**Kick-off: adjustable-stroke air cylinder, size 32**

Our customer builds carton feeders for a large packaging-machine manufacturer, which reopens prices every year. At each format change their fitters move a separate hard stop on the machine frame. They want that adjustment in the cylinder itself.

We will make a double-acting through-rod air cylinder on feet, with an adjustable stroke. Volume is 10,000 a year. Works cost must stay under €30, with about 3% a year still to find after launch. The customer keeps a second source, so everything that bolts on follows ISO 15552, size 32.

**Performance**
- Stroke 100 mm. The outer end can be brought in by up to 50 mm, steplessly and with hand tools; the drawn-in end stays put.
- Theoretical thrust 415 N each way at 0.6 MPa.
- Supply 0.1 to 1.0 MPa, proof 1.5 MPa. It must start unloaded at 0.1 MPa.
- 3 kg carried on the bare rod, its centre at the rod's tip, axis horizontal, at up to 800 mm/s. Both ends of travel must be softened at every stroke setting, and the softening must be adjustable.
- Carton dust, -10 to 60 °C.

**Fits to**
- Base plate: four M6 bolts on 32 x 242 mm, rod axis 32 mm above it.
- End faces 194 mm apart, each with four M6 threads on a 32.5 mm square and a 30 d11 centring nose.
- Rod end M10 x 1.25, 22 mm long, its shoulder 26 mm from the end face when drawn in.
- One G1/8 port per end, on top, 13 mm from the end face, for ISO 1179 fittings.
- The customer's magnetic switches for T-slots: 5 mm wide to drop in, 6.1 mm to slide in.

**Limits**
- Width 52 mm with switches fitted, because feeders stand side by side.
- Swept length 600 mm, including everything that moves.
- Mass 1.7 kg.

The machine supplies valves, flow controls and guards. Processes and suppliers are open.

The designer's answer:

**What the thrust and the bare rod ask**

Size 32 fixes the bore, so the thrust settles the rod. A 12 mm rod leaves π/4 x (32² - 12²) = 691 mm² on both sides, which gives 415 N at 0.6 MPa and 691 N at 1.0 MPa. A 16 mm rod would leave 603 mm² and 362 N, so it is out.

The 12 mm rod must then carry 3 kg. Run out, its tip is 146 mm from the middle of the front bush: 29.4 N x 146 mm = 4.3 N m, or 26 MPa in the rod, whose C45 yields above 300. If the piston's guide ring, 55 mm behind, takes the other end, the bush carries 29.4 x (146 + 55) / 55 = 107 N. On 12 x 12 mm that is 0.74 MPa, or 0.6 MPa m/s at 800 mm/s, easy for oil-filled sintered bronze, which takes about 1.8.

**Where to stop the stroke**

Only the outer end moves, so the stop belongs on the rear rod, where it meets the rear cap as the front rod runs out. The simplest stop is a pair of nuts on a threaded rod. At full stroke, though, 50 mm of thread would lie on the cap side of the nuts and be driven through the wiper and bush. A tube fixed to the rear nose would cure that, but needs its own fastening to the cap.

I choose a long sleeve threaded only at its tail. It has 16 mm of M10 x 1.25 thread and a 12.5 mm bore ahead of it, and reaches forward over the rod's thread. At full extension the full-diameter rod ends level with the nose face, so no thread or flat enters the seal. The sleeve is 69 mm long: 3 mm over the rod's neck, 50 mm of adjustment and 16 mm of thread. A thin nut locks it. Behind the nose, drawn in, stand 100 mm of open gap, a 6 mm bumper, the sleeve and the 6 mm nut. The swept length is 540 mm, so the 600 mm limit allows an outside stop.

**The knock**

The load and about 0.65 kg of moving parts carry ½ x 3.65 x 0.8² = 1.17 J. If the bumper gives 1.9 mm like a spring while 691 N still pushes, ½ x F x 1.9 mm = 1.17 J + 1.3 J, so F is about 2,600 N. That force runs through everything from the sleeve to the front rod.

The bumper and both piston buffers are moulded polyurethane (TPU). The bumper lands 0.5 mm before the front buffer would, so the sleeve sets the outer end even at full stroke. A hard knock there squashes the bumper further, and the front buffer then shares it. Drawing in ends with the rear buffer on the rear cap. Four vents in each buffer let air in around its pads. Without them, 0.1 MPa would act only inside the 22.5 mm pad ring and give 28 N, while I estimate 50 to 58 N to break the seals away.

Rubber alone is a poor brake at 800 mm/s, so an 18 mm spigot on each side of the piston enters a floating lip seal in the cap for about the last 25 mm. The trapped air then leaves through a 1.3 mm drilling past a needle, which gives the adjustment.

**The rod joint inside the piston**

A one-piece rod would need the piston fixed halfway along it. I split it instead. The front rod has an 8.47 mm shank through both spigots and the piston, and an M8 stud that screws into the rear rod. At 6 N m it clamps with 6 / (0.2 x 0.008) = 3,750 N, above the 2,600 N knock, and thread locker holds it. The stud's 6.2 mm relief sees 124 MPa from the clamp. The rods are C45, turned, ground to 11.93 mm, then hard-chromed to 12 f8. The piston and spigots are 6061, turned, so the piston does not short-circuit its own ring magnet.

**Barrel and caps in a 45 mm square**

A round tube with tie rods is the cheap classic, but it has no T-slots, so the switches need clamps. On 6 mm tie rods, 38.5 mm across, clamps of 8 mm a side make 54.5 mm against the 52 allowed. An extruded 6063 profile carries two T-slots on each side, and its four 5 mm channels are already the tapping size for the cap screws. The same section in steel would weigh about 0.9 kg instead of 0.3 and push the cylinder past 2 kg. The thinnest pressurised wall is 1.7 mm: 1.5 MPa x 16 / 1.7 = 14 MPa at proof, against a yield of about 170.

The cost aim decides the caps. Milled from bar, I reckon eight minutes each at €45 an hour, so €12 a cylinder, or 40% of the target. A €45,000 die spread over five years adds €0.45 a cap. So the caps are pressure die-cast in A380, and one casting serves both ends, turned end for end. The working faces are machined; the chamber stays as cast. Two pockets cored from the seam thin the heavy port side.

The standard wants M6 threads exactly where the cap screws must go. Each cap screw therefore has a long head with an M6 thread inside. Foot loads pass from steel to steel and on into the barrel, not through threads in the casting. These screws are cold-headed, which suits 80,000 a year.

The feet are stamped from 3.04 mm S355 strip. Their worst blow is a landing at the drawn-in end with the needle left open. If the buffer gives 1.1 mm, the same sum as for the knock makes that about 3,500 N. Less the air's push on the front cap, 2,800 N remain, or 1,400 N a foot. Over 14 mm, on a section of 46 x 3.04² / 6 = 71 mm³, that is about 280 MPa, under the steel's 355.

**Bought parts and air**

Bushes, seals, O-rings, guide ring, magnet halves, nuts, foot screws, port plugs and the thread protector are bought. A single two-way Z-section piston seal keeps friction down for the 0.1 MPa start. A polyurethane seal and wiper in each nose keeps carton dust out. There is no wiring; the customer's switches bring their own leads, and hoses go straight to the two top ports.

**Putting it together**

Spigots with their buffers and the dressed piston stack on the front rod, and the rear rod closes the joint. The stack slides into the barrel. Each cap is built up on the bench with bush, needle valve and seals, pushed on, and held by four screws at 5 N m. Sleeve, lock nut and feet follow. For service the feet come off first, since their screws sit in the lower cap screws. The sleeve must come off before the rear cap.

**Check against the brief**

- Stroke 100 mm, shortened by 0 to 50 mm with spanners: met.
- Thrust 415 N each way at 0.6 MPa: met.
- Start at 0.1 MPa: to be tested; 69 N of thrust, once air has crept under the buffer's pads as well, against an estimated 50 to 58 N of friction.
- Proof 1.5 MPa: 14 MPa in the barrel wall; seals and castings to be tested.
- 3 kg on the bare rod: bush and rod hold by the sums above. At an uncushioned knock the rod joint keeps only about 1.1 kN of clamp while it also bends. Whether its faces part, and how the 6.2 mm relief stands up to fatigue, must be worked out before release, then tested.
- Softened ends at every setting: missed. Even where the air cushions engage, it isn't shown that they brake 3 kg from 800 mm/s; their pressure and bleed must be calculated, then tried. Shortening by more than about 24 mm loses the front cushion, and the bumper takes every blow. At an allowance of 0.4 J a stroke, 3 kg may then run at about 470 mm/s, which the machine's flow control must ensure. That is short of the 800 mm/s asked, so before release an adjustable shock absorber must be added that catches the stop at every setting; its size, its room within the 52 mm width and its cost are still open.
- Dust and -10 to 60 °C: to be tested.
- Base plate, end-face and rod-end interfaces: foot holes on 32 x 242 mm, axis 32 mm up; faces 194 mm apart, M6 on a 32.5 mm square, nose 29.83 mm where d11 allows 29.805 to 29.935; rod end M10 x 1.25, 22 mm long, shoulder at 26 mm. All met, though the M6 threads begin 4 mm below the end face, so mounting screws must be long enough.
- Ports: met. ISO 1179 fittings need a clear sealing face of 15 mm. With the needle 8 mm from the seam and the pad ending at 20 mm, only 14 mm would be clear. The needle therefore sits 7 mm from the seam, 12.53 mm from the port's centre, and its hole is 4.95 mm in radius at the mouth: 2 x (12.53 - 4.95) = 15.2 mm. The pad runs to 21 mm, which clears 16 mm. Setting the needle back along the cap, not sideways, keeps the walls to the cap screws' holes at 1.7 mm beside the port and 0.95 mm beside the needle's retainer, where there is no pressure.
- Switches: slots 5.2 mm wide at the mouth and 6.4 mm inside, so the fit is met; that the magnet trips them is to be tested. In the lower slots, a slide-in switch longer than the 26 mm cap must go in before the foot.
- Width 46 mm over the feet, and within 52 mm with switches that stand up to 8.3 mm from the slot's floor; swept length 540 mm of 600; mass about 1.45 kg of 1.7: met.
- €30: not costed, and the 3% a year after launch has no plan yet; both need suppliers' quotes and a works costing. The single cast cap, the headed screws and the identical spigots and buffers serve it.

Two more weak spots remain. The gap between bumper and rear nose closes with full thrust and needs the machine's guard. The rod is free to spin, so its front flats must be held when a load is screwed on or the stop is set; the rear ones lie under the bumper and sleeve. One change called for above is not yet in the model: it has no shock absorber.

design.py (build123d, millimetres) builds the pieces and their assembly, and ends with product, the parts list, where each made piece names the folder of its shop programs. Its other words: bodies: what moves as one, the first standing still; joins: how the copies of a body hold; joints: a tree, each at 0 in the pose drawn; after: joints that move first; holds_by: the pair that keeps a setting, or hand, or load; flexible: thin and springy; stops: copies that meet at the end of a range; order: each copy with the way it comes from, and how far; show: about six seconds of the product at work; stands: false if it is held, hung or bolted down; mounted: what a wall, door or bench holds; yearly: how many are made in a year; spec: the ratings, loads, sizes and flows of such a product; drives: what moves each axis; tools: tool points with their payload. Part 1 of 2:

FILE: design.py
"""Double-acting through-rod air cylinder with an adjustable stroke stop, on two feet."""

import math

from build123d import *


# Main sizes, ISO 15552
BORE = 32
STROKE = 100
ADJUST = 50
RUN_OUT = 10
OVER_CAPS = 94 + STROKE
SQUARE = 45
SCREW_SQUARE = 32.5
AXIS_HEIGHT = 32
HALF = SQUARE / 2
SCREW_AT = SCREW_SQUARE / 2
LOBE_R = HALF - SCREW_AT
EDGE = 0.5
BREAK = 0.3
SEAT_BREAK = 0.2  # on edges that border a clamped face
KEY_PLAY = 0.08
SNAP_PLAY = 0.2  # how far a moulded bead passes its ledge

# Threads: major diameter, pitch
ROD_THREAD, ROD_PITCH = 10, 1.25  # ISO 15552 KK
STUD_THREAD, STUD_PITCH = 8, 1.25
SCREW_THREAD, SCREW_PITCH, SCREW_CORE = 6, 1, 5  # ISO 15552 RT
PORT_THREAD, PORT_PITCH, PORT_CORE = 9.728, 0.907, 8.8  # G1/8 to ISO 228
NEEDLE_THREAD, NEEDLE_PITCH, NEEDLE_CORE = 4, 0.5, 3.5

# End cap; z runs outward from the seam, y is up
CAP_L = 26
DRAFT, CORE_DRAFT, LONG_DRAFT = 1, 2, 1.5  # outside, on short cores and on long ones
CAP_STOCK = 0.3  # on the faces that are machined
CAP_ROUND = 0.6
NOSE_D, NOSE_L = 30, 17
PILOT_D = NOSE_D - 0.17  # ISO 15552 B, 30 d11 bare or painted
PILOT_L, TIP_D = 9, 28
NOSE_END = CAP_L + NOSE_L
WEB_AT, WEB_R = 17.2, 0.8
BELLY_R, BELLY_AT = 17, 12  # the underside follows the chamber between the lower bosses
RAMP_FLAT, RAMP_END, RAMP_TIP = 5.5, 10.5, 6
RAMP_SETBACK = 0.7  # behind the slot's lips, so that a switch slides in between the ramps
RIM_L = 1.5  # closes the barrel's lower void
PAD_W, PAD_L, PAD_R, PAD_DRAFT = 29, 21, 3, 10
POCKET_W, POCKET_H, POCKET_R = 9, 4.2, 1.5  # two pockets core the port side out from the seam
POCKET_X, POCKET_Y = 5.75, 18.7  # they open into the barrel's upper void, outside the seals, and carry no pressure
NEEDLE_POCKET_L, PORT_POCKET_L = 21, 6  # one runs on past the needle, the other stops short of the port
SPIGOT_D, SPIGOT_L, SPIGOT_LEAD = BORE - 0.1, 8, 0.4
GLAND_D, GLAND_W, GLAND_AT = 29.6, 2, -5.5  # for O-ring 29 x 1.5
CHAMBER_D, CHAMBER_END = 20.4, 22  # left as cast, with its tight skin
CUSHION_MOUTH_D, CUSHION_GROOVE_D, CUSHION_GROOVE_W, CUSHION_GROOVE_AT = 21.5, 24, 5.2, -6.5  # for cushion seal 18 x 24
CHAMBER_AT = CUSHION_GROOVE_AT + CUSHION_GROOVE_W
BUSH_D, BUSH_L = 16, 12  # for an ISO 2795 bush
BUSH_END = CHAMBER_END + BUSH_L
BUSH_PRESS, BUSH_PLAY = 0.04, 0.05  # as sold, s7 outside and E7 inside; pressed in on a 12.02 mandrel, it leaves the rod 0.05
ROD_HOLE = 13
SEAL_D = 20
SEAL_L, SEAL_SINK = 7, 1  # the wiper lies out of the squashed bumper's reach
SEAL_AT = NOSE_END - SEAL_SINK - SEAL_L
SNAP_D, SNAP_W, SNAP_AT = 21.8, 2, 3
COUNTERBORE_D = 9.3
CAP_HOLE, COUNTERBORE_L = 6.4, 22  # ISO 273 fine
PORT_X, PORT_Z = 5, CAP_L - 13  # ISO 15552 PL; for parallel G1/8 fittings whose seal is 15 across at most
PORT_MOUTH_D, PORT_MOUTH_L, PORT_LEAD = 9.8, 1.1, 0.2
PORT_THREAD_L, PORT_CORE_L = 9.5, 15  # the tap drill opens into the chamber
NEEDLE_X, NEEDLE_Z = -6, 7  # far enough from the port to clear its sealing face
RETAINER_D, RETAINER_PLAY = COUNTERBORE_D, 0.1
RETAINER_SINK = 0.1  # it never stands above the port's sealing face
RETAINER_HEAD_L, RETAINER_L, RETAINER_THREAD_L = 6, 10.3, 5.4  # its head reaches through the pocket
RETAINER_SHANK_D, RETAINER_PRESS, RETAINER_LEAD_L = 8, 0.04, 0.6  # x6 in H7
RETAINER_SEAT_L = RETAINER_SINK + RETAINER_HEAD_L
NEEDLE_BORE = 6
WELL_REAMED_L, WELL_L, WELL_POINT = 10.9, 11.4, 140  # the hole under the retainer's head
SEAT_D, SEAT_L = 2, 17.5
REAM_STOCK = 0.2
BYPASS_D, BYPASS_L, BYPASS_ANGLE = 1.3, 11.6, 32  # it meets the well below the retainer
BYPASS_R = (CUSHION_GROOVE_D + GLAND_D) / 4
DRILL_POINT = 118

# Barrel
BARREL_L = OVER_CAPS - 2 * CAP_L
SEAM = BARREL_L / 2
BAND_W = 20.6
FLUTE_W, FLUTE_DEPTH, FLUTE_FLANK = 5, 1.8, 1.3
RIB_W = 9
SLOT_W, SLOT_FLOOR = 5.2, 17.7  # for T-slot reed switches, 5 wide to drop in or 6.1 to slide in
SLOT_UNDERCUT, SLOT_LIP = 0.6, 1.3
SLOT_EDGE = RIB_W / 2 + SLOT_W
LIP_W, LIP_DROP = 1.8, 0.3
NOTCH_W, NOTCH_DEPTH = 3.4, 1.6
PROFILE_R = 0.4
VOID_W, VOID_WALL, VOID_R = 18, 1.7, 1
BARREL_LEAD, BARREL_LEAD_L = 0.5, 1.5
BARREL_THREAD_L = 15

# Piston; z runs rearward from its front face
OVERTRAVEL = 0.5  # the bumper lands before the front buffer does
BUFFER_D, BUFFER_L, BUFFER_PAD_D, BUFFER_WEB, BUFFER_HOLE = 30, 3, 22.5, 1.7, 13.6  # drawn free
BUFFER_VENTS, BUFFER_VENT_W = 4, 2  # they let air reach the whole piston at the end of the stroke
PISTON_D = 31.2
PISTON_L = BARREL_L - 2 * SPIGOT_L - 2 * BUFFER_L - STROKE - OVERTRAVEL
PISTON_HOLE = 8.5
SEAL_GROOVE = (24, 2, 3.25)  # root diameter, start, width, for piston seal 32 x 24
MAGNET_D, MAGNET_HOLE, MAGNET_L, MAGNET_PLAY = 31, 22, 4, 0.3
MAGNET_GROOVE = (MAGNET_HOLE - MAGNET_PLAY, 7, MAGNET_L + MAGNET_PLAY)
GUIDE_GROOVE = (29, 12.8, 5)  # for guide ring 32 x 29
INNER_GROOVE = (10.9, 3, 2)  # for O-ring 8.5 x 1.5
GUIDE_D, GUIDE_PLAY, GUIDE_GAP = BORE - 0.25, 0.2, 1.5
CUSHION_D, CUSHION_L, CUSHION_FLOOR = 18, 31.5, 4
CUSHION_LEAD, CUSHION_LEAD_L = 0.7, 1.5
CUSHION_NECK_D, CUSHION_NECK_L = 14, 1.5  # its shoulder pinches the buffer's web to the piston

# Rods; z runs rearward from the front end of each
ROD_D = 12
ROD_GROUND = ROD_D - 0.07
ROD_END_L, ROD_PROUD = 22, 26  # ISO 15552 A and WH
ROD_RELIEF_D, RELIEF_L = 8.2, 2.5  # thread run-out
ROD_CHAMFER = 1
NECK_D, NECK_L = 11.2, 8
FLATS, FLATS_L, FLATS_R = 10, 6, 2.4
SHANK_D = PISTON_HOLE - 0.03
STUD_L, STUD_RELIEF_D = 14, 6.2
STUD_CORE, STUD_HOLE_THREAD_L, STUD_HOLE_L = 6.8, 16, 19
STACK_L = PISTON_L + 2 * CUSHION_FLOOR
SHANK_L = STACK_L - EDGE
TIP_X = -OVER_CAPS / 2 - ROD_PROUD - ROD_END_L - RUN_OUT
PISTON_X = SEAM - SPIGOT_L - BUFFER_L - PISTON_L - RUN_OUT
SHOULDER_Z = PISTON_X - CUSHION_FLOOR - TIP_X
FRONT_ROD_L = SHOULDER_Z + SHANK_L + STUD_L
NUT_FLATS, NUT_L = 17, 6  # DIN 936
NUT_GAP = 2.5

# Stop sleeve and bumper; z runs rearward from the face between them
SLEEVE_D, SLEEVE_L = 26, 69
HEX_FLATS, HEX_L, HEX_CONE = 21, 10, 1.5
SLEEVE_BORE, SLEEVE_THREAD_L = 12.5, 16
BUMPER_L, BUMPER_ROUND = 6, 0.4
COLLAR_D, COLLAR_L = 17, 5
BEAD_D, BEAD_W, BEAD_AT = 18.2, 2, 2
RECESS_D, RECESS_L = 16, 1  # a cone over the wiper lip only: all that meets the nose is flat
SLEEVE_X = SEAM + NOSE_END + STROKE - RUN_OUT + BUMPER_L
REAR_ROD_X = TIP_X + SHOULDER_Z + STACK_L
REAR_ROD_L = SLEEVE_X + SLEEVE_L + NUT_L - REAR_ROD_X
REAR_END_L = NUT_L + SLEEVE_THREAD_L + ADJUST
CENTRE_D = 2

# Cap screw, with the ISO 15552 mounting thread in its head, tightened to 5 N m; z = 0 under the head
HEAD_D, HEAD_L = 9, COUNTERBORE_L - EDGE
SCREW_L, SCREW_KEY, SOCKET_L = 17, 6, 3.5
MOUNT_THREAD_L, MOUNT_HOLE_L = 16, 17.5

# Cushion needle, set with the fingers on a 2 mm key, 0.3 N m at most; z = 0 on its socket end
NEEDLE_COLLAR_D, NEEDLE_COLLAR_L = NEEDLE_BORE - 0.1, 2.8
NEEDLE_GROOVE_D, NEEDLE_GROOVE_W = 4.1, 1.6  # for O-ring 4 x 1.2
NEEDLE_NECK_D, NEEDLE_NECK_L, NEEDLE_SCREW_L = 3.2, 1.1, 4.8
NEEDLE_STEM_D, NEEDLE_TIP_D, NEEDLE_CONE = 2.6, 1.2, 20
NEEDLE_KEY, NEEDLE_SOCKET_L, NEEDLE_PILOT_D, NEEDLE_PILOT_L = 2, 2, 2.05, 2.5
NEEDLE_TURNS, NEEDLE_OPEN = 3, 2

# Stock seals, drawn free: each lip stands into the face that it presses
LIP_SQUEEZE, CUSHION_SQUEEZE, PISTON_SQUEEZE = 0.35, 0.4, 0.2
BARREL_RING, NEEDLE_RING, PISTON_RING = (29, 1.5), (4, 1.2), (PISTON_HOLE, 1.5)  # O-rings: bore, cord
PISTON_SEAL_W, PISTON_SEAL_BAND, PISTON_SEAL_WEB, BEAD_R = 3, 1, 1.3, 0.4
CUSHION_SEAL_D, CUSHION_SEAL_L, CUSHION_SEAL_HEEL = 23.4, 4.2, 3
RIDGES, RIDGE_W, RIDGE_H = 6, 1.2, 0.6

# Foot, ISO 15552 MS1, for M6 bolts on 32 x 242; x runs outward from the cap face
FOOT_W, FOOT_L, FOOT_H = 46, 33, 26
FOOT_T = 3.04  # nearest strip to 3 mm
FOOT_BEND_R, TOE_R, FOOT_CLIP, FOOT_CORNER_R = 2.5, 4, 4, 1.5
FOOT_RELIEF_R = NOSE_D / 2 + 0.3
FOOT_HOLE = 6.6
FLOOR_HOLE, FLOOR_HOLE_AT, FLOOR_HOLE_SPAN = 7, 24, 32
FOOT_SCREW_HEAD_D, FOOT_SCREW_HEAD_L, FOOT_SCREW_KEY = 10, 6, 5  # ISO 4762 M6
FOOT_SCREW_L, FOOT_SCREW_SOCKET_L = 16, 3.3

# Stock shipping plug and thread protector
PLUG_FLANGE_D, PLUG_T, PLUG_HOLE = 12, 0.9, 7
PLUG_BODY_D, PLUG_L, PLUG_TAPER, PLUG_GRIP = PORT_CORE + 0.6, 6, 5, 0.08
TAB_R, TAB_AT = 2.5, 6.5
PROTECTOR_D, PROTECTOR_WALL, PROTECTOR_ROUND = 12.6, 1.2, 1.5
PROTECTOR_DEPTH = ROD_END_L - NUT_GAP - NUT_L
PROTECTOR_GRIP = 0.7

ROD_CLOCK, ROD_NUT_CLOCK, SLEEVE_CLOCK, LOCK_NUT_CLOCK = 135, 30, 0, 30
FRONT_TAB_CLOCK, REAR_TAB_CLOCK = 30, 45
GUIDE_CLOCK, MAGNET_CLOCKS = 30, (45, 225)

UP = (Align.CENTER, Align.CENTER, Align.MIN)
DOWN = (Align.CENTER, Align.CENTER, Align.MAX)


def tan(degrees):
    return math.tan(math.radians(degrees))


def point_length(d, angle=DRILL_POINT):
    """Length of the cone that a twist drill leaves."""
    return d / 2 / tan(angle / 2)


RING_LEAD_L = BREAK / tan(30)
WELL_D = RETAINER_SHANK_D - REAM_STOCK
SEAT_DEPTH = WELL_L + point_length(WELL_D - SEAT_D, WELL_POINT)
NEEDLE_SHUT = RETAINER_SINK + RETAINER_THREAD_L - NEEDLE_SCREW_L + NEEDLE_TURNS * NEEDLE_PITCH
NEEDLE_DEPTH = NEEDLE_SHUT - NEEDLE_OPEN * NEEDLE_PITCH
NEEDLE_L = SEAT_DEPTH - NEEDLE_SHUT + (SEAT_D - NEEDLE_TIP_D) / 2 / tan(NEEDLE_CONE)
NEEDLE_GROOVE_AT = -NEEDLE_SCREW_L - (NEEDLE_COLLAR_L + NEEDLE_GROOVE_W) / 2
PARTING = Plane.XY.offset(-CAP_STOCK)
PORT_FACE = Plane(origin=(0, HALF, 0), x_dir=(1, 0, 0), z_dir=(0, 1, 0))
PORT = PORT_FACE.shift_origin((PORT_X, HALF, PORT_Z))
NEEDLE = PORT_FACE.shift_origin((NEEDLE_X, HALF, NEEDLE_Z))
BYPASS = Plane(Vector(0, BYPASS_R, -SPIGOT_L).rotate(Axis.Z, BYPASS_ANGLE), x_dir=(1, 0, 0), z_dir=(0, 0, -1))


def section(points, plane=Plane.XY):
    """Half section through (diameter, z) points, to be revolved about the plane's normal."""
    with BuildSketch(Plane(plane.origin, x_dir=plane.x_dir, z_dir=-plane.y_dir)) as half:
        with BuildLine():
            Polyline([(d / 2, z) for d, z in points], close=True)
        make_face()
    return half.sketch


def groove(root, start, width, out):
    """Section of a plain groove between two diameters."""
    return section([(root, start), (out, start), (out, start + width), (root, start + width)])


def drilled(steps, plane):
    """Section of a stepped hole through (diameter, depth) points, ending in the drill's point."""
    d, depth = steps[-1]
    return section([(0, 0), *((a, -b) for a, b in steps), (0, -depth - point_length(d))], plane)


def normal(plane):
    return Axis(plane.origin, plane.z_dir)


def barrel_section(bore=BORE):
    """The extruded profile: corner lobes, a band on top and bottom, two switch slots a side."""
    band, rib, lip = BAND_W / 2, RIB_W / 2, SLOT_EDGE + LIP_W
    floor, under = HALF - FLUTE_DEPTH, HALF - SLOT_LIP - LIP_DROP
    with BuildSketch() as profile:
        with BuildLine():
            Polyline(
                (0, HALF), (band, HALF), (band + FLUTE_FLANK, floor), (band + FLUTE_W - FLUTE_FLANK, floor),
                (band + FLUTE_W, HALF), (SCREW_AT, HALF))
            RadiusArc((SCREW_AT, HALF), (HALF, SCREW_AT), LOBE_R)
            Polyline(
                (HALF, SCREW_AT), (HALF, lip + NOTCH_W), (HALF - NOTCH_DEPTH, lip + NOTCH_DEPTH),
                (HALF - NOTCH_DEPTH, lip + PROFILE_R), (HALF - LIP_DROP, lip), (HALF - LIP_DROP, SLOT_EDGE),
                (under, SLOT_EDGE), (under - SLOT_UNDERCUT, SLOT_EDGE + SLOT_UNDERCUT),
                (SLOT_FLOOR, SLOT_EDGE + SLOT_UNDERCUT), (SLOT_FLOOR, rib - SLOT_UNDERCUT),
                (under - SLOT_UNDERCUT, rib - SLOT_UNDERCUT), (under, rib), (HALF, rib), (HALF, 0), (0, 0), (0, HALF))
        make_face()
        fillet([v for v in profile.vertices() if min(v.X, v.Y) > 0 and SCREW_AT not in (round(v.X, 2), round(v.Y, 2))], PROFILE_R)
        mirror(about=Plane.YZ)
        mirror(about=Plane.XZ)
        with BuildSketch(mode=Mode.SUBTRACT) as voids:
            Rectangle(VOID_W, SQUARE - 2 * VOID_WALL)
            Circle(BORE / 2 + VOID_WALL, mode=Mode.SUBTRACT)
            fillet(voids.vertices(), VOID_R)
        Circle(bore / 2, mode=Mode.SUBTRACT)
        with GridLocations(SCREW_SQUARE, SCREW_SQUARE, 2, 2):
            Circle(SCREW_CORE / 2, mode=Mode.SUBTRACT)
    return profile.sketch


def make_barrel():
    with BuildPart() as barrel:
        extrude(barrel_section(), amount=SEAM, both=True)
        for end in (Plane.XY.offset(SEAM), (-Plane.XY).offset(SEAM)):
            revolve(section([(0, 0), (BORE + 2 * BARREL_LEAD, 0), (BORE, -BARREL_LEAD_L), (0, -BARREL_LEAD_L)], end), Axis.Z, mode=Mode.SUBTRACT)
            with Locations(end), GridLocations(SCREW_SQUARE, SCREW_SQUARE, 2, 2):
                CounterSinkHole(SCREW_THREAD / 2, SCREW_THREAD / 2 + BREAK, BARREL_THREAD_L, 90)
    return barrel.part


def cap_block():
    """The cap's block as cast, with its stock: four bosses, side webs, round underside, run-out ramps and the port pad."""
    with BuildPart() as block:
        with BuildSketch(PARTING) as outline:
            with Locations((0, -BELLY_AT)):
                Rectangle(2 * WEB_AT, BELLY_AT + SCREW_AT, align=(Align.CENTER, Align.MIN))
            Rectangle(SCREW_SQUARE, HALF, align=(Align.CENTER, Align.MIN))
            Circle(BELLY_R)
            with GridLocations(SCREW_SQUARE, SCREW_SQUARE, 2, 2):
                Circle(LOBE_R)
            fillet([v for v in outline.vertices() if WEB_AT == round(abs(v.X), 2) or BELLY_R == round(math.hypot(v.X, v.Y), 2)], WEB_R)
        extrude(amount=CAP_L + CAP_STOCK, taper=DRAFT)
        fillet(block.edges().group_by(Axis.Z)[-1], CAP_ROUND)
        # The barrel's middle ribs, slot lips and lower band run out on the cap
        lip, web = SLOT_EDGE + RAMP_SETBACK, WEB_AT - EDGE
        ramps = [(side, 0, RIB_W - 2 * RAMP_SETBACK, RAMP_TIP, HALF, web, RAMP_FLAT) for side in (0, 180)]
        ramps += [(side, way * (lip + SCREW_AT) / 2, SCREW_AT - lip, RAMP_TIP - 1, HALF - LIP_DROP, web, RAMP_FLAT) for side in (0, 180) for way in (1, -1)]
        ramps += [(270, 0, SCREW_SQUARE - 2, SCREW_SQUARE - 3, HALF - LIP_DROP, BELLY_AT + 1, RIM_L)]
        for side, at, width, tip, top, low, flat in ramps:
            root, lean = low - 2.5, flat * tan(CORE_DRAFT)
            for z, out, w in ((-CAP_STOCK, top, width), (flat, top - lean, width - 2 * lean), (RAMP_END, low, tip)):
                with BuildSketch(Plane.XY.offset(z).rotated((0, 0, side))):
                    with Locations(((root + out) / 2, at)):
                        RectangleRounded(out - root, w, CAP_ROUND)
            loft(ruled=True)
        with BuildSketch(PORT_FACE.offset(CAP_STOCK)):
            RectangleRounded(PAD_W, 2 * PAD_L, PAD_R)
        extrude(amount=-1, taper=-PAD_DRAFT)
        split(bisect_by=PARTING)
    return block.part


def seam_pocket(x, depth):
    """What a blade of the die takes out of the port side."""
    with BuildPart() as pocket:
        with BuildSketch(PARTING):
            with Locations((x, POCKET_Y)):
                RectangleRounded(POCKET_W, POCKET_H, POCKET_R)
        extrude(amount=depth + CAP_STOCK)
        draft(pocket.faces().filter_by(Plane.XY, reverse=True), PARTING, LONG_DRAFT)
        fillet(pocket.edges().group_by(Axis.Z)[-1], CAP_ROUND)
    return pocket.part


def chamber_d(z):
    return CHAMBER_D - 2 * (z - CHAMBER_AT) * tan(LONG_DRAFT)


POCKETS = [(-POCKET_X, NEEDLE_POCKET_L), (POCKET_X, PORT_POCKET_L)]
NOSE = [(PILOT_D, CAP_L), (PILOT_D, CAP_L + PILOT_L - EDGE), (TIP_D, CAP_L + PILOT_L), (TIP_D, NOSE_END - EDGE), (TIP_D - 2 * EDGE, NOSE_END)]
SPIGOT = [(SPIGOT_D - 2 * SPIGOT_LEAD, -SPIGOT_L), (SPIGOT_D, 2 * SPIGOT_LEAD - SPIGOT_L), (SPIGOT_D, 0)]
CUSHION_MOUTH = [(CUSHION_MOUTH_D + 2 * BREAK, -SPIGOT_L), (CUSHION_MOUTH_D, BREAK - SPIGOT_L), (CUSHION_MOUTH_D, CHAMBER_AT)]
CHAMBER = [(CHAMBER_D, CHAMBER_AT), (chamber_d(CHAMBER_END - EDGE), CHAMBER_END - EDGE)]
BUSH_SEAT = [(BUSH_D + 2 * BREAK, CHAMBER_END), (BUSH_D, CHAMBER_END + RING_LEAD_L), (BUSH_D, BUSH_END)]
SEAL_SEAT = [(SEAL_D + 2 * BREAK, NOSE_END), (SEAL_D, NOSE_END - SEAL_SINK), (SEAL_D, SEAL_AT), (ROD_HOLE, SEAL_AT), (ROD_HOLE, BUSH_END)]
PORT_HOLE = [
    (PORT_MOUTH_D + 2 * PORT_LEAD, 0), (PORT_MOUTH_D, PORT_LEAD / tan(30)), (PORT_MOUTH_D, PORT_MOUTH_L), (PORT_THREAD, PORT_MOUTH_L),
    (PORT_THREAD, PORT_THREAD_L), (PORT_CORE, PORT_THREAD_L), (PORT_CORE, PORT_CORE_L)]
NEEDLE_HOLE = [
    (RETAINER_D + 2 * BREAK, 0), (RETAINER_D, RING_LEAD_L), (RETAINER_D, RETAINER_SEAT_L), (RETAINER_SHANK_D + 2 * SEAT_BREAK, RETAINER_SEAT_L),
    (RETAINER_SHANK_D, RETAINER_SEAT_L + point_length(2 * SEAT_BREAK)), (RETAINER_SHANK_D, WELL_REAMED_L), (WELL_D, WELL_REAMED_L),
    (WELL_D, WELL_L), (SEAT_D, SEAT_DEPTH), (SEAT_D, SEAT_L)]


def make_end_cap():
    with BuildPart() as cap:
        add(cap_block())
        for face in (-Plane.XY, PORT_FACE):
            split(bisect_by=face, keep=Keep.BOTTOM)
        for x, depth in POCKETS:
            add(seam_pocket(x, depth), mode=Mode.SUBTRACT)
        revolve(section([(0, -SPIGOT_L), *SPIGOT, (0, 0)]), Axis.Z)
        revolve(section([(0, CAP_L), *NOSE, (0, NOSE_END)]), Axis.Z)
        revolve(section([(0, -SPIGOT_L), *CUSHION_MOUTH, *CHAMBER, *BUSH_SEAT, *SEAL_SEAT[::-1], (0, NOSE_END)]), Axis.Z, mode=Mode.SUBTRACT)
        revolve(groove(GLAND_D, GLAND_AT, GLAND_W, BORE), Axis.Z, mode=Mode.SUBTRACT)
        revolve(groove(CUSHION_GROOVE_D, CUSHION_GROOVE_AT, CUSHION_GROOVE_W, 0), Axis.Z, mode=Mode.SUBTRACT)
        revolve(groove(SNAP_D, SEAL_AT + SNAP_AT, SNAP_W, 0), Axis.Z, mode=Mode.SUBTRACT)
        with Locations((0, 0, CAP_L)), GridLocations(SCREW_SQUARE, SCREW_SQUARE, 2, 2):
            CounterBoreHole(CAP_HOLE / 2, COUNTERBORE_D / 2, COUNTERBORE_L, CAP_L)
        # Air goes from the port to the chamber, and from the barrel past the needle's seat
        for steps, plane in ((PORT_HOLE, PORT), (NEEDLE_HOLE, NEEDLE), ([(BYPASS_D, 0), (BYPASS_D, BYPASS_L)], BYPASS)):
            revolve(drilled(steps, plane), normal(plane), mode=Mode.SUBTRACT)
    return cap.part


def make_cap_screw():
    top = Plane.XY.offset(HEAD_L)
    with BuildPart() as screw:
        revolve(section([
            (0, -SCREW_L), (SCREW_CORE, -SCREW_L), (SCREW_THREAD, EDGE - SCREW_L), (SCREW_THREAD, 0), (HEAD_D - 2 * SEAT_BREAK, 0),
            (HEAD_D, SEAT_BREAK), (HEAD_D, HEAD_L - BREAK), (HEAD_D - 2 * BREAK, HEAD_L), (0, HEAD_L)]), Axis.Z)
        with BuildSketch(top):
            RegularPolygon((SCREW_KEY + KEY_PLAY) / 2, 6, major_radius=False)
        extrude(amount=-SOCKET_L, mode=Mode.SUBTRACT)
        revolve(drilled([(SCREW_THREAD, 0), (SCREW_THREAD, MOUNT_THREAD_L), (SCREW_CORE, MOUNT_THREAD_L), (SCREW_CORE, MOUNT_HOLE_L)], top), Axis.Z, mode=Mode.SUBTRACT)
    return screw.part


def threaded_end(d, relief_d, length):
    """A rod's threaded end from its tip to its shoulder, as (diameter, distance from the tip)."""
    run = (d - relief_d) / 2
    return [(d - 2 * ROD_CHAMFER, 0), (d, ROD_CHAMFER), (d, length - RELIEF_L), (relief_d, length - RELIEF_L + run), (relief_d, length)]


def neck(at):
    """The eased part of a rod that carries the spanner flats; its cone leads the seal onto the rod."""
    return [(NECK_D - 2 * EDGE, at), (NECK_D, at + EDGE), (NECK_D, at + NECK_L), (ROD_GROUND, at + NECK_L + ROD_CHAMFER)]


def centre_hole(at):
    return [(CENTRE_D, at), (0, at - CENTRE_D / 2 / tan(30))]


def flats(shoulder, way):
    """What the two spanner flats take off a rod, from a shoulder on along way; they run out in the cutter's radius."""
    with BuildSketch(Plane.XZ) as cut:
        with Locations((0, shoulder + way * FLATS_L / 2)), GridLocations(FLATS + ROD_D, 0, 2, 1):
            RectangleRounded(ROD_D, FLATS_L + 2 * FLATS_R, FLATS_R)
    return cut.sketch


def make_front_rod():
    stud = [(d, FRONT_ROD_L - z) for d, z in threaded_end(STUD_THREAD, STUD_RELIEF_D, STUD_L)]
    shank_end = SHOULDER_Z + SHANK_L
    with BuildPart() as rod:
        revolve(section([
            (0, 0), *threaded_end(ROD_THREAD, ROD_RELIEF_D, ROD_END_L), *neck(ROD_END_L), (ROD_GROUND, SHOULDER_Z - SEAT_BREAK),
            (ROD_GROUND - 2 * SEAT_BREAK, SHOULDER_Z), (SHANK_D, SHOULDER_Z), (SHANK_D, shank_end - ROD_CHAMFER), (STUD_THREAD, shank_end),
            *stud[::-1], *centre_hole(FRONT_ROD_L)]), Axis.Z)
        extrude(flats(ROD_END_L, 1), amount=ROD_D / 2, both=True, mode=Mode.SUBTRACT)
    return rod.part


def make_rear_rod():
    end = [(d, REAR_ROD_L - z) for d, z in threaded_end(ROD_THREAD, ROD_RELIEF_D, REAR_END_L) + neck(REAR_END_L)]
    with BuildPart() as rod:
        revolve(section([
            (0, 0), (ROD_GROUND - 2 * SEAT_BREAK, 0), (ROD_GROUND, SEAT_BREAK), *end[::-1], *centre_hole(REAR_ROD_L)]), Axis.Z)
        revolve(drilled([
            (STUD_THREAD + 2 * BREAK, 0), (STUD_THREAD, BREAK), (STUD_THREAD, STUD_HOLE_THREAD_L), (STUD_CORE, STUD_HOLE_THREAD_L),
            (STUD_CORE, STUD_HOLE_L)], -Plane.XY), Axis.Z, mode=Mode.SUBTRACT)
        # Flats to tighten the joint in the piston
        extrude(flats(REAR_ROD_L - REAR_END_L, -1), amount=ROD_D / 2, both=True, mode=Mode.SUBTRACT)
    return rod.part


def make_piston():
    face = [(PISTON_HOLE, BREAK), (PISTON_HOLE + 2 * BREAK, 0), (PISTON_D - 2 * BREAK, 0), (PISTON_D, BREAK)]
    with BuildPart() as piston:
        revolve(section(face + [(d, PISTON_L - z) for d, z in face[::-1]]), Axis.Z)
        for sizes in (SEAL_GROOVE, MAGNET_GROOVE, GUIDE_GROOVE):
            revolve(groove(*sizes, BORE), Axis.Z, mode=Mode.SUBTRACT)
        revolve(groove(*INNER_GROOVE, 0), Axis.Z, mode=Mode.SUBTRACT)
    return piston.part


CUSHION_NECK = [(CUSHION_NECK_D - 2 * BREAK, 0), (CUSHION_NECK_D, BREAK), (CUSHION_NECK_D, CUSHION_NECK_L), (CUSHION_D, CUSHION_NECK_L)]
CUSHION_BORE = [(ROD_D + 2 * BREAK, CUSHION_L), (ROD_D, CUSHION_L - BREAK), (ROD_D, CUSHION_FLOOR), (PISTON_HOLE + 2 * BREAK, CUSHION_FLOOR)]
CUSHION_TIP = [(CUSHION_D, CUSHION_L - CUSHION_LEAD_L), (CUSHION_D - 2 * CUSHION_LEAD, CUSHION_L)]


def make_cushion_spigot():
    with BuildPart() as spigot:
        revolve(section([
            (PISTON_HOLE, BREAK), (PISTON_HOLE + 2 * BREAK, 0), *CUSHION_NECK, *CUSHION_TIP, *CUSHION_BORE,
            (PISTON_HOLE, CUSHION_FLOOR - BREAK)]), Axis.Z)
    return spigot.part


def make_buffer():
    """It lies on the piston's face at z = 0, stretched onto the spigot's neck; its pads land on the cap."""
    lean = 2 * BUFFER_L * tan(DRAFT)
    with BuildPart() as buffer:
        revolve(section([
            (BUFFER_HOLE, 0), (BUFFER_D, 0), (BUFFER_D - lean, BUFFER_L), (BUFFER_PAD_D, BUFFER_L), (BUFFER_PAD_D - 2 * EDGE, BUFFER_WEB),
            (BUFFER_HOLE, BUFFER_WEB)]), Axis.Z)
        with BuildSketch(Plane.XY.offset(BUFFER_WEB)):
            with PolarLocations(BUFFER_D / 2, BUFFER_VENTS):
                Rectangle(BUFFER_D - CUSHION_NECK_D, BUFFER_VENT_W)
        extrude(amount=BUFFER_L, mode=Mode.SUBTRACT)
    return buffer.part


def make_piston_seal():
    """Two-way Z seal: a slanted web springs two beads, with a grease groove between them, against the bore."""
    inner, outer = SEAL_GROOVE[0] / 2 - PISTON_SQUEEZE, BORE / 2 + PISTON_SQUEEZE
    side, foot, head = PISTON_SEAL_W / 2, inner + PISTON_SEAL_BAND, outer - PISTON_SEAL_BAND
    with BuildPart() as seal:
        with BuildSketch(Plane.XZ) as profile:
            with BuildLine():
                Polyline(
                    (inner, -side), (inner, side), (foot, side), (foot, PISTON_SEAL_WEB - side), (head, side), (outer, side), (outer, side / 2),
                    (outer - BREAK, 0), (outer, -side / 2), (outer, -side), (head, -side), (head, side - PISTON_SEAL_WEB), (foot, -side), close=True)
            make_face()
            fillet([v for v in profile.vertices() if round(v.X, 2) in (inner, outer) and round(abs(v.Y), 2) == side], BEAD_R)
        revolve(axis=Axis.Z)
    return seal.part


def make_guide_ring():
    root, _, width = GUIDE_GROOVE
    with BuildPart() as ring:
        with BuildSketch():
            Circle(GUIDE_D / 2)
            Circle(root / 2, mode=Mode.SUBTRACT)
            Rectangle(GUIDE_GAP, GUIDE_D, align=(Align.CENTER, Align.MIN), mode=Mode.SUBTRACT)
        extrude(amount=width - GUIDE_PLAY)
    return ring.part


def make_magnet_half():
    with BuildPart() as magnet:
        with BuildSketch():
            Circle(MAGNET_D / 2)
            Circle(MAGNET_HOLE / 2, mode=Mode.SUBTRACT)
            split(bisect_by=Plane.YZ.offset(MAGNET_PLAY / 2))
        extrude(amount=MAGNET_L)
    return magnet.part


def make_rod_bush():
    with BuildPart() as bush:
        revolve(groove(ROD_D + BUSH_PLAY, 0, BUSH_L, BUSH_D + BUSH_PRESS), Axis.Z)
        chamfer(bush.edges().filter_by(GeomType.CIRCLE), BREAK)
    return bush.part


# Rod seal, from its inner lip round to its outer lip: pressure lip, relief, wiper, face, snap bead, U-groove
ROD_LIP_D = ROD_D - 2 * LIP_SQUEEZE
ROD_SEAL_BORE = [(ROD_LIP_D + 0.6, 0.4), (ROD_LIP_D, 0.8), (ROD_D + 0.4, 3), (ROD_D + 0.4, 5), (ROD_LIP_D + 0.2, SEAL_L - 0.2)]
ROD_SEAL_FACE = [(ROD_D + 1.4, SEAL_L - 0.2), (ROD_D + 3.4, SEAL_L - 2), (SEAL_D - 3, SEAL_L - 2), (SEAL_D - 2, SEAL_L - EDGE), (SEAL_D, SEAL_L - EDGE)]
ROD_SEAL_RIM = [
    (SEAL_D, SNAP_AT + SNAP_W), (SNAP_D - 0.2, SNAP_AT + SNAP_W), (SNAP_D - 0.2, SNAP_AT + SNAP_W - EDGE), (SEAL_D, SNAP_AT),
    (SEAL_D + 2 * LIP_SQUEEZE, SNAP_PLAY + EDGE), (SEAL_D - 0.2, SNAP_PLAY)]
ROD_SEAL_CUP = [(SEAL_D - 2, SNAP_PLAY), (SEAL_D - 3, 2.6), (ROD_D + 3, 2.6), (ROD_D + 1.6, 0.4)]


def make_rod_seal():
    with BuildPart() as seal:
        revolve(section(ROD_SEAL_BORE + ROD_SEAL_FACE + ROD_SEAL_RIM + ROD_SEAL_CUP), Axis.Z)
    return seal.part


# Cushion seal, with its back on z = 0 and its lip toward the piston
CUSHION_LIP_D = CUSHION_D - 2 * CUSHION_SQUEEZE
CUSHION_SEAL = [
    (CUSHION_D + 0.4, 0), (CUSHION_SEAL_D, 0), (CUSHION_SEAL_D, CUSHION_SEAL_L), (CUSHION_MOUTH_D, CUSHION_SEAL_L), (CUSHION_D + 2, CUSHION_SEAL_HEEL),
    (CUSHION_D + 1, CUSHION_SEAL_L + RIDGE_H), (CUSHION_LIP_D + 0.6, CUSHION_SEAL_L + RIDGE_H), (CUSHION_LIP_D, CUSHION_SEAL_L + BREAK),
    (CUSHION_D + 0.4, CUSHION_SEAL_HEEL - EDGE)]


def make_cushion_seal():
    """It floats in its groove: exhaust seats its back, and supply air lifts it onto its ridges and passes round."""
    ridge_l = (CUSHION_SEAL_D - CUSHION_MOUTH_D) / 2 - 0.1
    with BuildPart() as seal:
        revolve(section(CUSHION_SEAL), Axis.Z)
        with BuildSketch(Plane.XY.offset(CUSHION_SEAL_L)):
            with PolarLocations((CUSHION_SEAL_D + CUSHION_MOUTH_D) / 4, RIDGES):
                Rectangle(ridge_l, RIDGE_W)
        extrude(amount=RIDGE_H)
    return seal.part


NEEDLE_COLLAR_END = -NEEDLE_SCREW_L - NEEDLE_COLLAR_L
NEEDLE_SCREW = [(NEEDLE_THREAD - 2 * BREAK, 0), (NEEDLE_THREAD, -BREAK), (NEEDLE_THREAD, -NEEDLE_SCREW_L), (NEEDLE_COLLAR_D, -NEEDLE_SCREW_L)]
NEEDLE_TIP = [(NEEDLE_STEM_D, (NEEDLE_STEM_D - NEEDLE_TIP_D) / 2 / tan(NEEDLE_CONE) - NEEDLE_L), (NEEDLE_TIP_D, -NEEDLE_L)]


def make_cushion_needle():
    """Its thread lies on the dry side of the collar's O-ring."""
    with BuildPart() as needle:
        revolve(section([
            (0, 0), *NEEDLE_SCREW, (NEEDLE_COLLAR_D, NEEDLE_COLLAR_END), (NEEDLE_STEM_D, NEEDLE_COLLAR_END), *NEEDLE_TIP, (0, -NEEDLE_L)]), Axis.Z)
        revolve(groove(NEEDLE_GROOVE_D, NEEDLE_GROOVE_AT, NEEDLE_GROOVE_W, NEEDLE_BORE), Axis.Z, mode=Mode.SUBTRACT)
        revolve(groove(NEEDLE_NECK_D, -NEEDLE_SCREW_L, NEEDLE_NECK_L, NEEDLE_BORE), Axis.Z, mode=Mode.SUBTRACT)
        revolve(drilled([(NEEDLE_PILOT_D, 0), (NEEDLE_PILOT_D, NEEDLE_PILOT_L)], Plane.XY), Axis.Z, mode=Mode.SUBTRACT)
        with BuildSketch():
            RegularPolygon((NEEDLE_KEY + KEY_PLAY) / 2, 6, major_radius=False)
        extrude(amount=-NEEDLE_SOCKET_L, mode=Mode.SUBTRACT)
    return needle.part


RETAINER_HEAD_D, RETAINER_TIGHT_D = RETAINER_D - RETAINER_PLAY, RETAINER_SHANK_D + RETAINER_PRESS
RETAINER_SHANK = [
    (RETAINER_TIGHT_D - 2 * SEAT_BREAK, -RETAINER_L), (RETAINER_TIGHT_D, RETAINER_LEAD_L - RETAINER_L), (RETAINER_TIGHT_D, -RETAINER_HEAD_L),
    (RETAINER_HEAD_D, -RETAINER_HEAD_L)]
RETAINER_BORE = [(NEEDLE_BORE + 2 * BREAK, -RETAINER_L), (NEEDLE_BORE, RING_LEAD_L - RETAINER_L), (NEEDLE_BORE, -RETAINER_THREAD_L)]


def make_needle_retainer():
    """A threaded bush that takes the needle from below: opened fully, the collar stops under the thread."""
    with BuildPart() as bush:
        revolve(section([
            *RETAINER_SHANK, (RETAINER_HEAD_D, 0), (NEEDLE_THREAD + 2 * BREAK, 0), (NEEDLE_THREAD, -BREAK), (NEEDLE_THREAD, -RETAINER_THREAD_L),
            *RETAINER_BORE[::-1]]), Axis.Z)
    return bush.part


HEX_CORNERS = round(HEX_FLATS / math.cos(math.radians(30)), 1)
SLEEVE_TAIL = [
    (HEX_FLATS, SLEEVE_L), (HEX_CORNERS, SLEEVE_L - ROD_CHAMFER), (HEX_CORNERS, SLEEVE_L - HEX_L), (SLEEVE_D, SLEEVE_L - HEX_L - HEX_CONE)]


def make_stop_sleeve():
    thread_at = SLEEVE_L - SLEEVE_THREAD_L
    with BuildPart() as sleeve:
        revolve(section([
            (COLLAR_D + 2 * EDGE, 0), (SLEEVE_D - 2 * BREAK, 0), (SLEEVE_D, BREAK), *SLEEVE_TAIL[::-1], (ROD_THREAD + 2 * BREAK, SLEEVE_L),
            (ROD_THREAD, SLEEVE_L - BREAK), (ROD_THREAD, thread_at), (SLEEVE_BORE, thread_at), (SLEEVE_BORE, COLLAR_L), (COLLAR_D, COLLAR_L),
            (COLLAR_D, EDGE)]), Axis.Z)
        revolve(groove(BEAD_D, BEAD_AT, BEAD_W, 0), Axis.Z, mode=Mode.SUBTRACT)
        with BuildSketch(Plane.XY.offset(SLEEVE_L)):
            Circle(SLEEVE_D)
            RegularPolygon(HEX_FLATS / 2, 6, major_radius=False, mode=Mode.SUBTRACT)
        extrude(amount=-HEX_L, mode=Mode.SUBTRACT)
    return sleeve.part


def make_bumper():
    lean, catch = BUMPER_L * tan(DRAFT), BEAD_AT + SNAP_PLAY
    with BuildPart() as bumper:
        revolve(section([
            (SLEEVE_BORE, RECESS_L - BUMPER_L), (RECESS_D, -BUMPER_L), (SLEEVE_D - 2 * lean, -BUMPER_L),
            (SLEEVE_D, 0), (COLLAR_D, 0), (COLLAR_D, catch), (BEAD_D - 0.2, catch), (BEAD_D - 0.2, catch + EDGE), (COLLAR_D - 0.2, BEAD_AT + BEAD_W),
            (COLLAR_D - 1, COLLAR_L - EDGE), (SLEEVE_BORE + 4 * lean, COLLAR_L - EDGE)]), Axis.Z)
        fillet(bumper.edges().filter_by(GeomType.CIRCLE).group_by(Axis.Z)[0].sort_by(SortBy.RADIUS)[-1], BUMPER_ROUND)
    return bumper.part


def make_foot():
    side = FOOT_W / 2
    with BuildPart() as foot:
        with BuildSketch(Plane.XZ) as angle:
            Polygon((0, 0), (FOOT_L, 0), (FOOT_L, FOOT_T), (FOOT_T, FOOT_T), (FOOT_T, FOOT_H), (0, FOOT_H), align=None)
            fillet(angle.vertices().sort_by_distance((FOOT_T, FOOT_T))[0], FOOT_BEND_R)
            fillet(angle.vertices().sort_by_distance((0, 0))[0], FOOT_BEND_R + FOOT_T)
        extrude(amount=side, both=True)
        fillet(foot.edges().filter_by(Axis.Z).group_by(Axis.X)[-1], TOE_R)
        chamfer(foot.edges().filter_by(Axis.X).group_by(Axis.Z)[-1], FOOT_CLIP)
        with BuildSketch(Plane.YZ):
            with Locations((0, AXIS_HEIGHT)):
                Circle(FOOT_RELIEF_R)
            with Locations((0, AXIS_HEIGHT - SCREW_AT)), GridLocations(SCREW_SQUARE, 0, 2, 1):
                Circle(FOOT_HOLE / 2)
        extrude(amount=FOOT_T, mode=Mode.SUBTRACT)
        fillet([e for e in foot.edges().filter_by(Axis.X) if e.center().Z > FOOT_H - FOOT_CLIP - 1], FOOT_CORNER_R)
        with Locations((FLOOR_HOLE_AT, 0, FOOT_T)), GridLocations(0, FLOOR_HOLE_SPAN, 1, 2):
            Hole(FLOOR_HOLE / 2, FOOT_T)
    return foot.part


def make_port_plug():
    """Its collar shuts the port's mouth; the crests of the thread bite into its cone and hold it."""
    collar, narrow = PORT_MOUTH_D + PLUG_GRIP, 2 * PLUG_L * tan(PLUG_TAPER)
    with BuildPart() as plug:
        with BuildSketch() as flange:
            Circle(PLUG_FLANGE_D / 2)
            with Locations((0, TAB_AT / 2)):
                SlotCenterToCenter(TAB_AT, 2 * TAB_R, rotation=90)
            fillet([v for v in flange.vertices() if 0 < v.Y < TAB_AT - EDGE], 1)
        extrude(amount=PLUG_T)
        revolve(section([
            (0, 0), (collar, 0), (collar, BREAK - PORT_MOUTH_L), (PLUG_BODY_D, -PORT_MOUTH_L - BREAK), (PLUG_BODY_D - narrow, -PLUG_L),
            (0, -PLUG_L)]), Axis.Z)
        revolve(section([(0, PLUG_T), (PLUG_HOLE, PLUG_T), (PLUG_HOLE - narrow, PLUG_T - PLUG_L), (0, PLUG_T - PLUG_L)]), Axis.Z, mode=Mode.SUBTRACT)
    return plug.part


def make_thread_protector():
    """Drawn free: it stretches over the thread, whose crests bite into it. Its floor lies on the rod's tip at z = 0."""
    lean, bore = 2 * PROTECTOR_DEPTH * tan(DRAFT / 2), ROD_THREAD - PROTECTOR_GRIP
    with BuildPart() as protector:
        revolve(section([
            (0, -PROTECTOR_WALL), (PROTECTOR_D - 2 * lean, -PROTECTOR_WALL), (PROTECTOR_D, PROTECTOR_DEPTH), (bore + lean + 2 * EDGE, PROTECTOR_DEPTH),
            (bore + lean, PROTECTOR_DEPTH - EDGE), (bore, 0), (0, 0)]), Axis.Z)
        fillet(protector.edges().filter_by(GeomType.CIRCLE).sort_by(Axis.Z)[0], PROTECTOR_ROUND)
    return protector.part


def make_nut():
    corners, rise = NUT_FLATS + 4, 2 * tan(30)
    with BuildPart() as nut:
        with BuildSketch():
            RegularPolygon(NUT_FLATS / 2, 6, major_radius=False)
        extrude(amount=NUT_L)
        revolve(section([
            (ROD_THREAD, 0), (NUT_FLATS - EDGE, 0), (corners - EDGE, rise), (corners - EDGE, NUT_L - rise), (NUT_FLATS - EDGE, NUT_L),
            (ROD_THREAD, NUT_L)]), Axis.Z, mode=Mode.INTERSECT)
    return nut.part


def make_foot_screw():
    with BuildPart() as screw:
        Cylinder(FOOT_SCREW_HEAD_D / 2, FOOT_SCREW_HEAD_L, align=UP)
        Cylinder(SCREW_THREAD / 2, FOOT_SCREW_L, align=DOWN)
        ends = screw.edges().filter_by(GeomType.CIRCLE).sort_by(Axis.Z)
        chamfer([ends[0], ends[-1]], EDGE)
        with BuildSketch(Plane.XY.offset(FOOT_SCREW_HEAD_L)):
            RegularPolygon(FOOT_SCREW_KEY / 2, 6, major_radius=False)
        extrude(amount=-FOOT_SCREW_SOCKET_L, mode=Mode.SUBTRACT)
    return screw.part


def make_o_ring(bore, cord):
    with BuildPart() as ring:
        Torus((bore + cord) / 2, cord / 2)
    return ring.part


def along(x, clock=0):
    """A place on the cylinder's axis, with z toward the rear and y up."""
    return Plane((x, 0, AXIS_HEIGHT), x_dir=(0, 1, 0), z_dir=(1, 0, 0)).location * Rot(0, 0, clock)


def in_piston(sizes):
    """The middle of one of the piston's grooves."""
    return PISTON_X + sizes[1] + sizes[2] / 2

FLIP = Rot(0, 180, 0)
ENDS = [Rot(0, 0, 180) * along(SEAM), along(SEAM)]  # front, rear
CORNERS = [(x, y) for y in (-SCREW_AT, SCREW_AT) for x in (-SCREW_AT, SCREW_AT)]
NEEDLES = [end * NEEDLE.location for end in ENDS]
PISTON_FACES = [along(PISTON_X) * FLIP, along(PISTON_X + PISTON_L)]

if __name__ == "__main__":
    cap, cap_screw, bush, rod_seal = make_end_cap(), make_cap_screw(), make_rod_bush(), make_rod_seal()
    cushion_seal, needle, retainer = make_cushion_seal(), make_cushion_needle(), make_needle_retainer()
    spigot, magnet, foot, foot_screw = make_cushion_spigot(), make_magnet_half(), make_foot(), make_foot_screw()
    buffer, plug, nut = make_buffer(), make_port_plug(), make_nut()
    barrel_ring, needle_ring, piston_ring = make_o_ring(*BARREL_RING), make_o_ring(*NEEDLE_RING), make_o_ring(*PISTON_RING)
    assembly = Compound(children=[
        along(0) * make_barrel(),  # Barrel-1
        *[end * cap for end in ENDS],  # End cap
        *[end * Pos(x, y, CAP_L - COUNTERBORE_L) * cap_screw for end in ENDS for x, y in CORNERS],  # Cap screw
        *[end * Pos(0, 0, BUSH_END - BUSH_L) * bush for end in ENDS],  # Rod bush
        *[end * Pos(0, 0, SEAL_AT) * rod_seal for end in ENDS],  # Rod seal
        *[end * Pos(0, 0, CHAMBER_AT) * FLIP * cushion_seal for end in ENDS],  # Cushion seal
        *[end * Pos(0, 0, GLAND_AT + GLAND_W / 2) * barrel_ring for end in ENDS],  # Barrel O-ring
        *[at * Pos(0, 0, -NEEDLE_DEPTH) * needle for at in NEEDLES],  # Cushion needle
        *[at * Pos(0, 0, NEEDLE_GROOVE_AT + NEEDLE_GROOVE_W / 2 - NEEDLE_DEPTH) * needle_ring for at in NEEDLES],  # Needle O-ring
        *[at * Pos(0, 0, -RETAINER_SINK) * retainer for at in NEEDLES],  # Needle retainer
        *[end * PORT.location * Rot(0, 0, -clock) * plug for end, clock in zip(ENDS, (FRONT_TAB_CLOCK, REAR_TAB_CLOCK))],  # Port plug
        *[Rot(0, 0, turn) * Pos(OVER_CAPS / 2, 0, 0) * foot for turn in (180, 0)],  # Foot
        *[end * Pos(x, y, CAP_L + FOOT_T) * foot_screw for end in ENDS for x, y in CORNERS[:2]],  # Foot screw
        along(TIP_X, ROD_CLOCK) * make_front_rod(),  # Front rod-1
        along(REAR_ROD_X, ROD_CLOCK) * make_rear_rod(),  # Rear rod-1
        along(PISTON_X) * make_piston(),  # Piston-1
        *[face * spigot for face in PISTON_FACES],  # Cushion spigot
        *[face * buffer for face in PISTON_FACES],  # Buffer
        along(in_piston(SEAL_GROOVE)) * make_piston_seal(),  # Piston seal-1
        along(in_piston(INNER_GROOVE)) * piston_ring,  # Piston O-ring-1
        along(PISTON_X + GUIDE_GROOVE[1] + GUIDE_PLAY / 2, GUIDE_CLOCK) * make_guide_ring(),  # Guide ring-1
        *[along(PISTON_X + MAGNET_GROOVE[1] + MAGNET_PLAY / 2, clock) * magnet for clock in MAGNET_CLOCKS],  # Magnet half
        along(TIP_X + PROTECTOR_DEPTH, ROD_NUT_CLOCK) * nut,  # Rod nut-1
        along(TIP_X) * make_thread_protector(),  # Thread protector-1
        along(SLEEVE_X, SLEEVE_CLOCK) * make_stop_sleeve(),  # Stop sleeve-1
        along(SLEEVE_X) * make_bumper(),  # Bumper-1
        along(SLEEVE_X + SLEEVE_L, LOCK_NUT_CLOCK) * nut,  # Lock nut-1
    ])


def copies(name, count):
    return [f"{name}-{n}" for n in range(1, count + 1)]


def thread(male, d, pitch, start, end):
    return {"male": male, "d": d, "pitch": pitch, "from": list(start), "to": list(end)}


def axial(male, d, pitch, start, end):
    return thread(male, d, pitch, (0, 0, start), (0, 0, end))


def under(plane, depth):
    return plane.origin - plane.z_dir * depth


def cap_steps(n):
    """Building up cap n (1 front, 2 rear) on the bench."""
    out = [2 * n - 3, 0, 0]
    inward = [-out[0], 0, 0]
    return [
        {"put": [f"End cap-{n}"]},
        {"put": [f"Rod bush-{n}"], "from": inward, "travel": 50},
        {"group": f"valve {n}", "steps": [
            {"put": [f"Needle retainer-{n}"]},
            {"group": f"needle {n}", "steps": [{"put": [f"Cushion needle-{n}"]}, {"put": [f"Needle O-ring-{n}"], "from": [0, 0, -1], "travel": 8}]},
            {"put": [f"@needle {n}"], "from": [0, 0, -1], "travel": 14}]},
        {"put": [f"@valve {n}"], "from": [0, 0, 1], "travel": 18},
        {"put": [f"Cushion seal-{n}"], "from": inward, "travel": 10},
        {"put": [f"Barrel O-ring-{n}"], "from": inward, "travel": 8},
        {"put": [f"Rod seal-{n}"], "from": out, "travel": 10},
    ]


def spigot_group(n):
    """Spigot n (1 front, 2 rear) with its buffer on its neck."""
    return {"group": f"spigot {n}", "steps": [{"put": [f"Cushion spigot-{n}"]}, {"put": [f"Buffer-{n}"], "from": [3 - 2 * n, 0, 0], "travel": 6}]}


FRONT, REAR = [-1, 0, 0], [1, 0, 0]
AREA = math.pi / 4 * (BORE**2 - ROD_D**2)
RATED_MPA, PEAK_MPA, PROOF_MPA = 0.6, 1.0, 1.5
KNOCK = 2600  # newtons on the stop when the payload meets it uncushioned, at full speed and pressure
ADJUST_DEGREES = ADJUST / ROD_PITCH * 360
NEEDLE_RANGE = [-360 * NEEDLE_OPEN, 360 * (NEEDLE_TURNS - NEEDLE_OPEN)]
PORTS = [list((end * PORT.location * Pos(0, 0, -PORT_THREAD_L)).position) for end in ENDS]
ROOMS = [list((end * Pos(0, BYPASS_R, -SPIGOT_L - RUN_OUT / 2)).position) for end in ENDS]
NUT = {"bought": "thin nut DIN 936 M10x1.25", "material": "steel", "finish": "nickel steel", "threads": [axial(False, ROD_THREAD, ROD_PITCH, 0, NUT_L)]}

product = {
    "name": "Adjustable-stroke through-rod air cylinder 32 x 100-50, on feet",
    "yearly": 10000,
    "pieces": {
        "Barrel": {"folder": "barrel", "material": "aluminium 6063-T6", "finish": "anodised aluminium", "threads": [
            thread(False, SCREW_THREAD, SCREW_PITCH, (x, y, way * SEAM), (x, y, way * (SEAM - BARREL_THREAD_L))) for way in (1, -1) for x, y in CORNERS]},
        "End cap": {"folder": "end_cap", "material": "aluminium A380", "finish": "#8f9694 paint", "threads": [
            thread(False, PORT_THREAD, PORT_PITCH, under(PORT, PORT_MOUTH_L), under(PORT, PORT_THREAD_L))]},
        "Cap screw": {"folder": "cap_screw", "material": "bolt steel 23MnB4", "finish": "zinc steel", "threads": [
            axial(True, SCREW_THREAD, SCREW_PITCH, -SCREW_PITCH, -SCREW_L),
            axial(False, SCREW_THREAD, SCREW_PITCH, HEAD_L - SOCKET_L, HEAD_L - MOUNT_THREAD_L)]},
        "Rod bush": {"bought": "oil-filled sintered bronze bush ISO 2795 12x16x12, E7/s7", "material": "sintered bronze", "finish": "bronze", "grams": 7},
        "Rod seal": {"bought": "pneumatic rod seal and wiper 12x20x7, snap-in, polyurethane 94 Shore A", "material": "TPU", "finish": "#1d2422 rubber", "grams": 1.2},
        "Cushion seal": {"bought": "floating cushion seal 18x24x5.2, polyurethane 90 Shore A", "material": "TPU", "finish": "green plastic", "grams": 0.8},
        "Barrel O-ring": {"bought": "ORING {}x{}".format(*BARREL_RING), "material": "rubber NBR"},
        "Cushion needle": {"folder": "cushion_needle", "material": "brass C360", "finish": "brass", "threads": [
            axial(True, NEEDLE_THREAD, NEEDLE_PITCH, 0, NEEDLE_NECK_L - NEEDLE_SCREW_L)]},
        "Needle O-ring": {"bought": "ORING {}x{}".format(*NEEDLE_RING), "material": "rubber NBR"},
        "Needle retainer": {"folder": "needle_retainer", "material": "brass C360", "finish": "nickel", "threads": [
            axial(False, NEEDLE_THREAD, NEEDLE_PITCH, 0, -RETAINER_THREAD_L)]},
        "Port plug": {"bought": "tapered pull-tab plug for G1/8", "material": "LDPE", "finish": "#17628a plastic", "flexible": True, "grams": 0.3},
        "Foot": {"folder": "foot", "material": "structural steel S355", "finish": "zinc steel"},
        "Foot screw": {"bought": "ISO4762 M6x16", "finish": "blackened steel"},
        "Front rod": {"folder": "front_rod", "material": "steel C45", "finish": "chrome", "threads": [
            axial(True, ROD_THREAD, ROD_PITCH, 0, ROD_END_L - RELIEF_L),
            axial(True, STUD_THREAD, STUD_PITCH, FRONT_ROD_L - STUD_L + RELIEF_L, FRONT_ROD_L)]},
        "Rear rod": {"folder": "rear_rod", "material": "steel C45", "finish": "chrome", "threads": [
            axial(False, STUD_THREAD, STUD_PITCH, 0, STUD_HOLE_THREAD_L),
            axial(True, ROD_THREAD, ROD_PITCH, REAR_ROD_L - REAR_END_L + RELIEF_L, REAR_ROD_L)]},
        "Piston": {"folder": "piston", "material": "aluminium 6061-T6", "finish": "aluminium"},
        "Cushion spigot": {"folder": "cushion_spigot", "material": "aluminium 6061-T6", "finish": "aluminium"},
        "Buffer": {"folder": "buffer", "material": "TPU", "finish": "white plastic"},
        "Piston seal": {"bought": "pneumatic two-way piston seal 32x24x3, Z profile, NBR 70 Shore A", "material": "rubber NBR", "finish": "black rubber", "grams": 0.9},
        "Piston O-ring": {"bought": "ORING {}x{}".format(*PISTON_RING), "material": "rubber NBR"},
        "Guide ring": {"bought": "split piston guide ring 32x29x5", "material": "acetal (POM)", "finish": "white plastic", "flexible": True, "grams": 0.9},
        "Magnet half": {"bought": "bonded ferrite half-ring magnet 31x22x4, axially magnetised", "material": "ferrite", "finish": "dark grey plastic", "grams": 2.6},
        "Rod nut": NUT,
        "Thread protector": {"bought": "soft round thread cap for M10, 13.5 deep", "material": "TPE", "finish": "#1f5a7d plastic", "grams": 0.9},
        "Stop sleeve": {"folder": "stop_sleeve", "material": "free-cutting steel 11SMnPb30", "finish": "nickel", "threads": [
            axial(False, ROD_THREAD, ROD_PITCH, SLEEVE_L - SLEEVE_THREAD_L, SLEEVE_L)]},
        "Bumper": {"folder": "bumper", "material": "TPU", "finish": "#d9d9d9 plastic"},
        "Lock nut": NUT,
    },
    "bodies": {
        "frame": ["Barrel-1"],
        "rod": [
            "Front rod-1", "Rear rod-1", "Piston-1", *copies("Cushion spigot", 2), *copies("Buffer", 2), "Piston seal-1", "Piston O-ring-1",
            "Guide ring-1", *copies("Magnet half", 2), "Rod nut-1", "Thread protector-1"],
        "sleeve": ["Stop sleeve-1", "Bumper-1"],
        "lock nut": ["Lock nut-1"],
        "front needle": ["Cushion needle-1", "Needle O-ring-1"],
        "rear needle": ["Cushion needle-2", "Needle O-ring-2"],
    },
    "joins": [
        *[[f"{name}-{n}", f"End cap-{n}", how] for n in (1, 2) for name, how in (
            ("Rod bush", "press"), ("Rod seal", "snap"), ("Port plug", "press"))],
        *[[f"Needle retainer-{n}", f"End cap-{n}", "press"] for n in (1, 2)],  # wetted with retaining compound, which seals the fit
        *[[half, "Piston-1", "glue"] for half in copies("Magnet half", 2)],
        # Thread locker in the rod joint and on the screws, which every stroke shakes
        ["Front rod-1", "Rear rod-1", "glue"],  # at 6 N m, which clamps the piston with 4 kN
        *[[screw, "Barrel-1", "glue"] for screw in copies("Cap screw", 8)],
        *[[f"Foot screw-{n}", f"Cap screw-{k}", "glue"] for n, k in zip((1, 2, 3, 4), (1, 2, 5, 6))],
        ["Thread protector-1", "Front rod-1", "press"],
        ["Bumper-1", "Stop sleeve-1", "snap"],
    ],
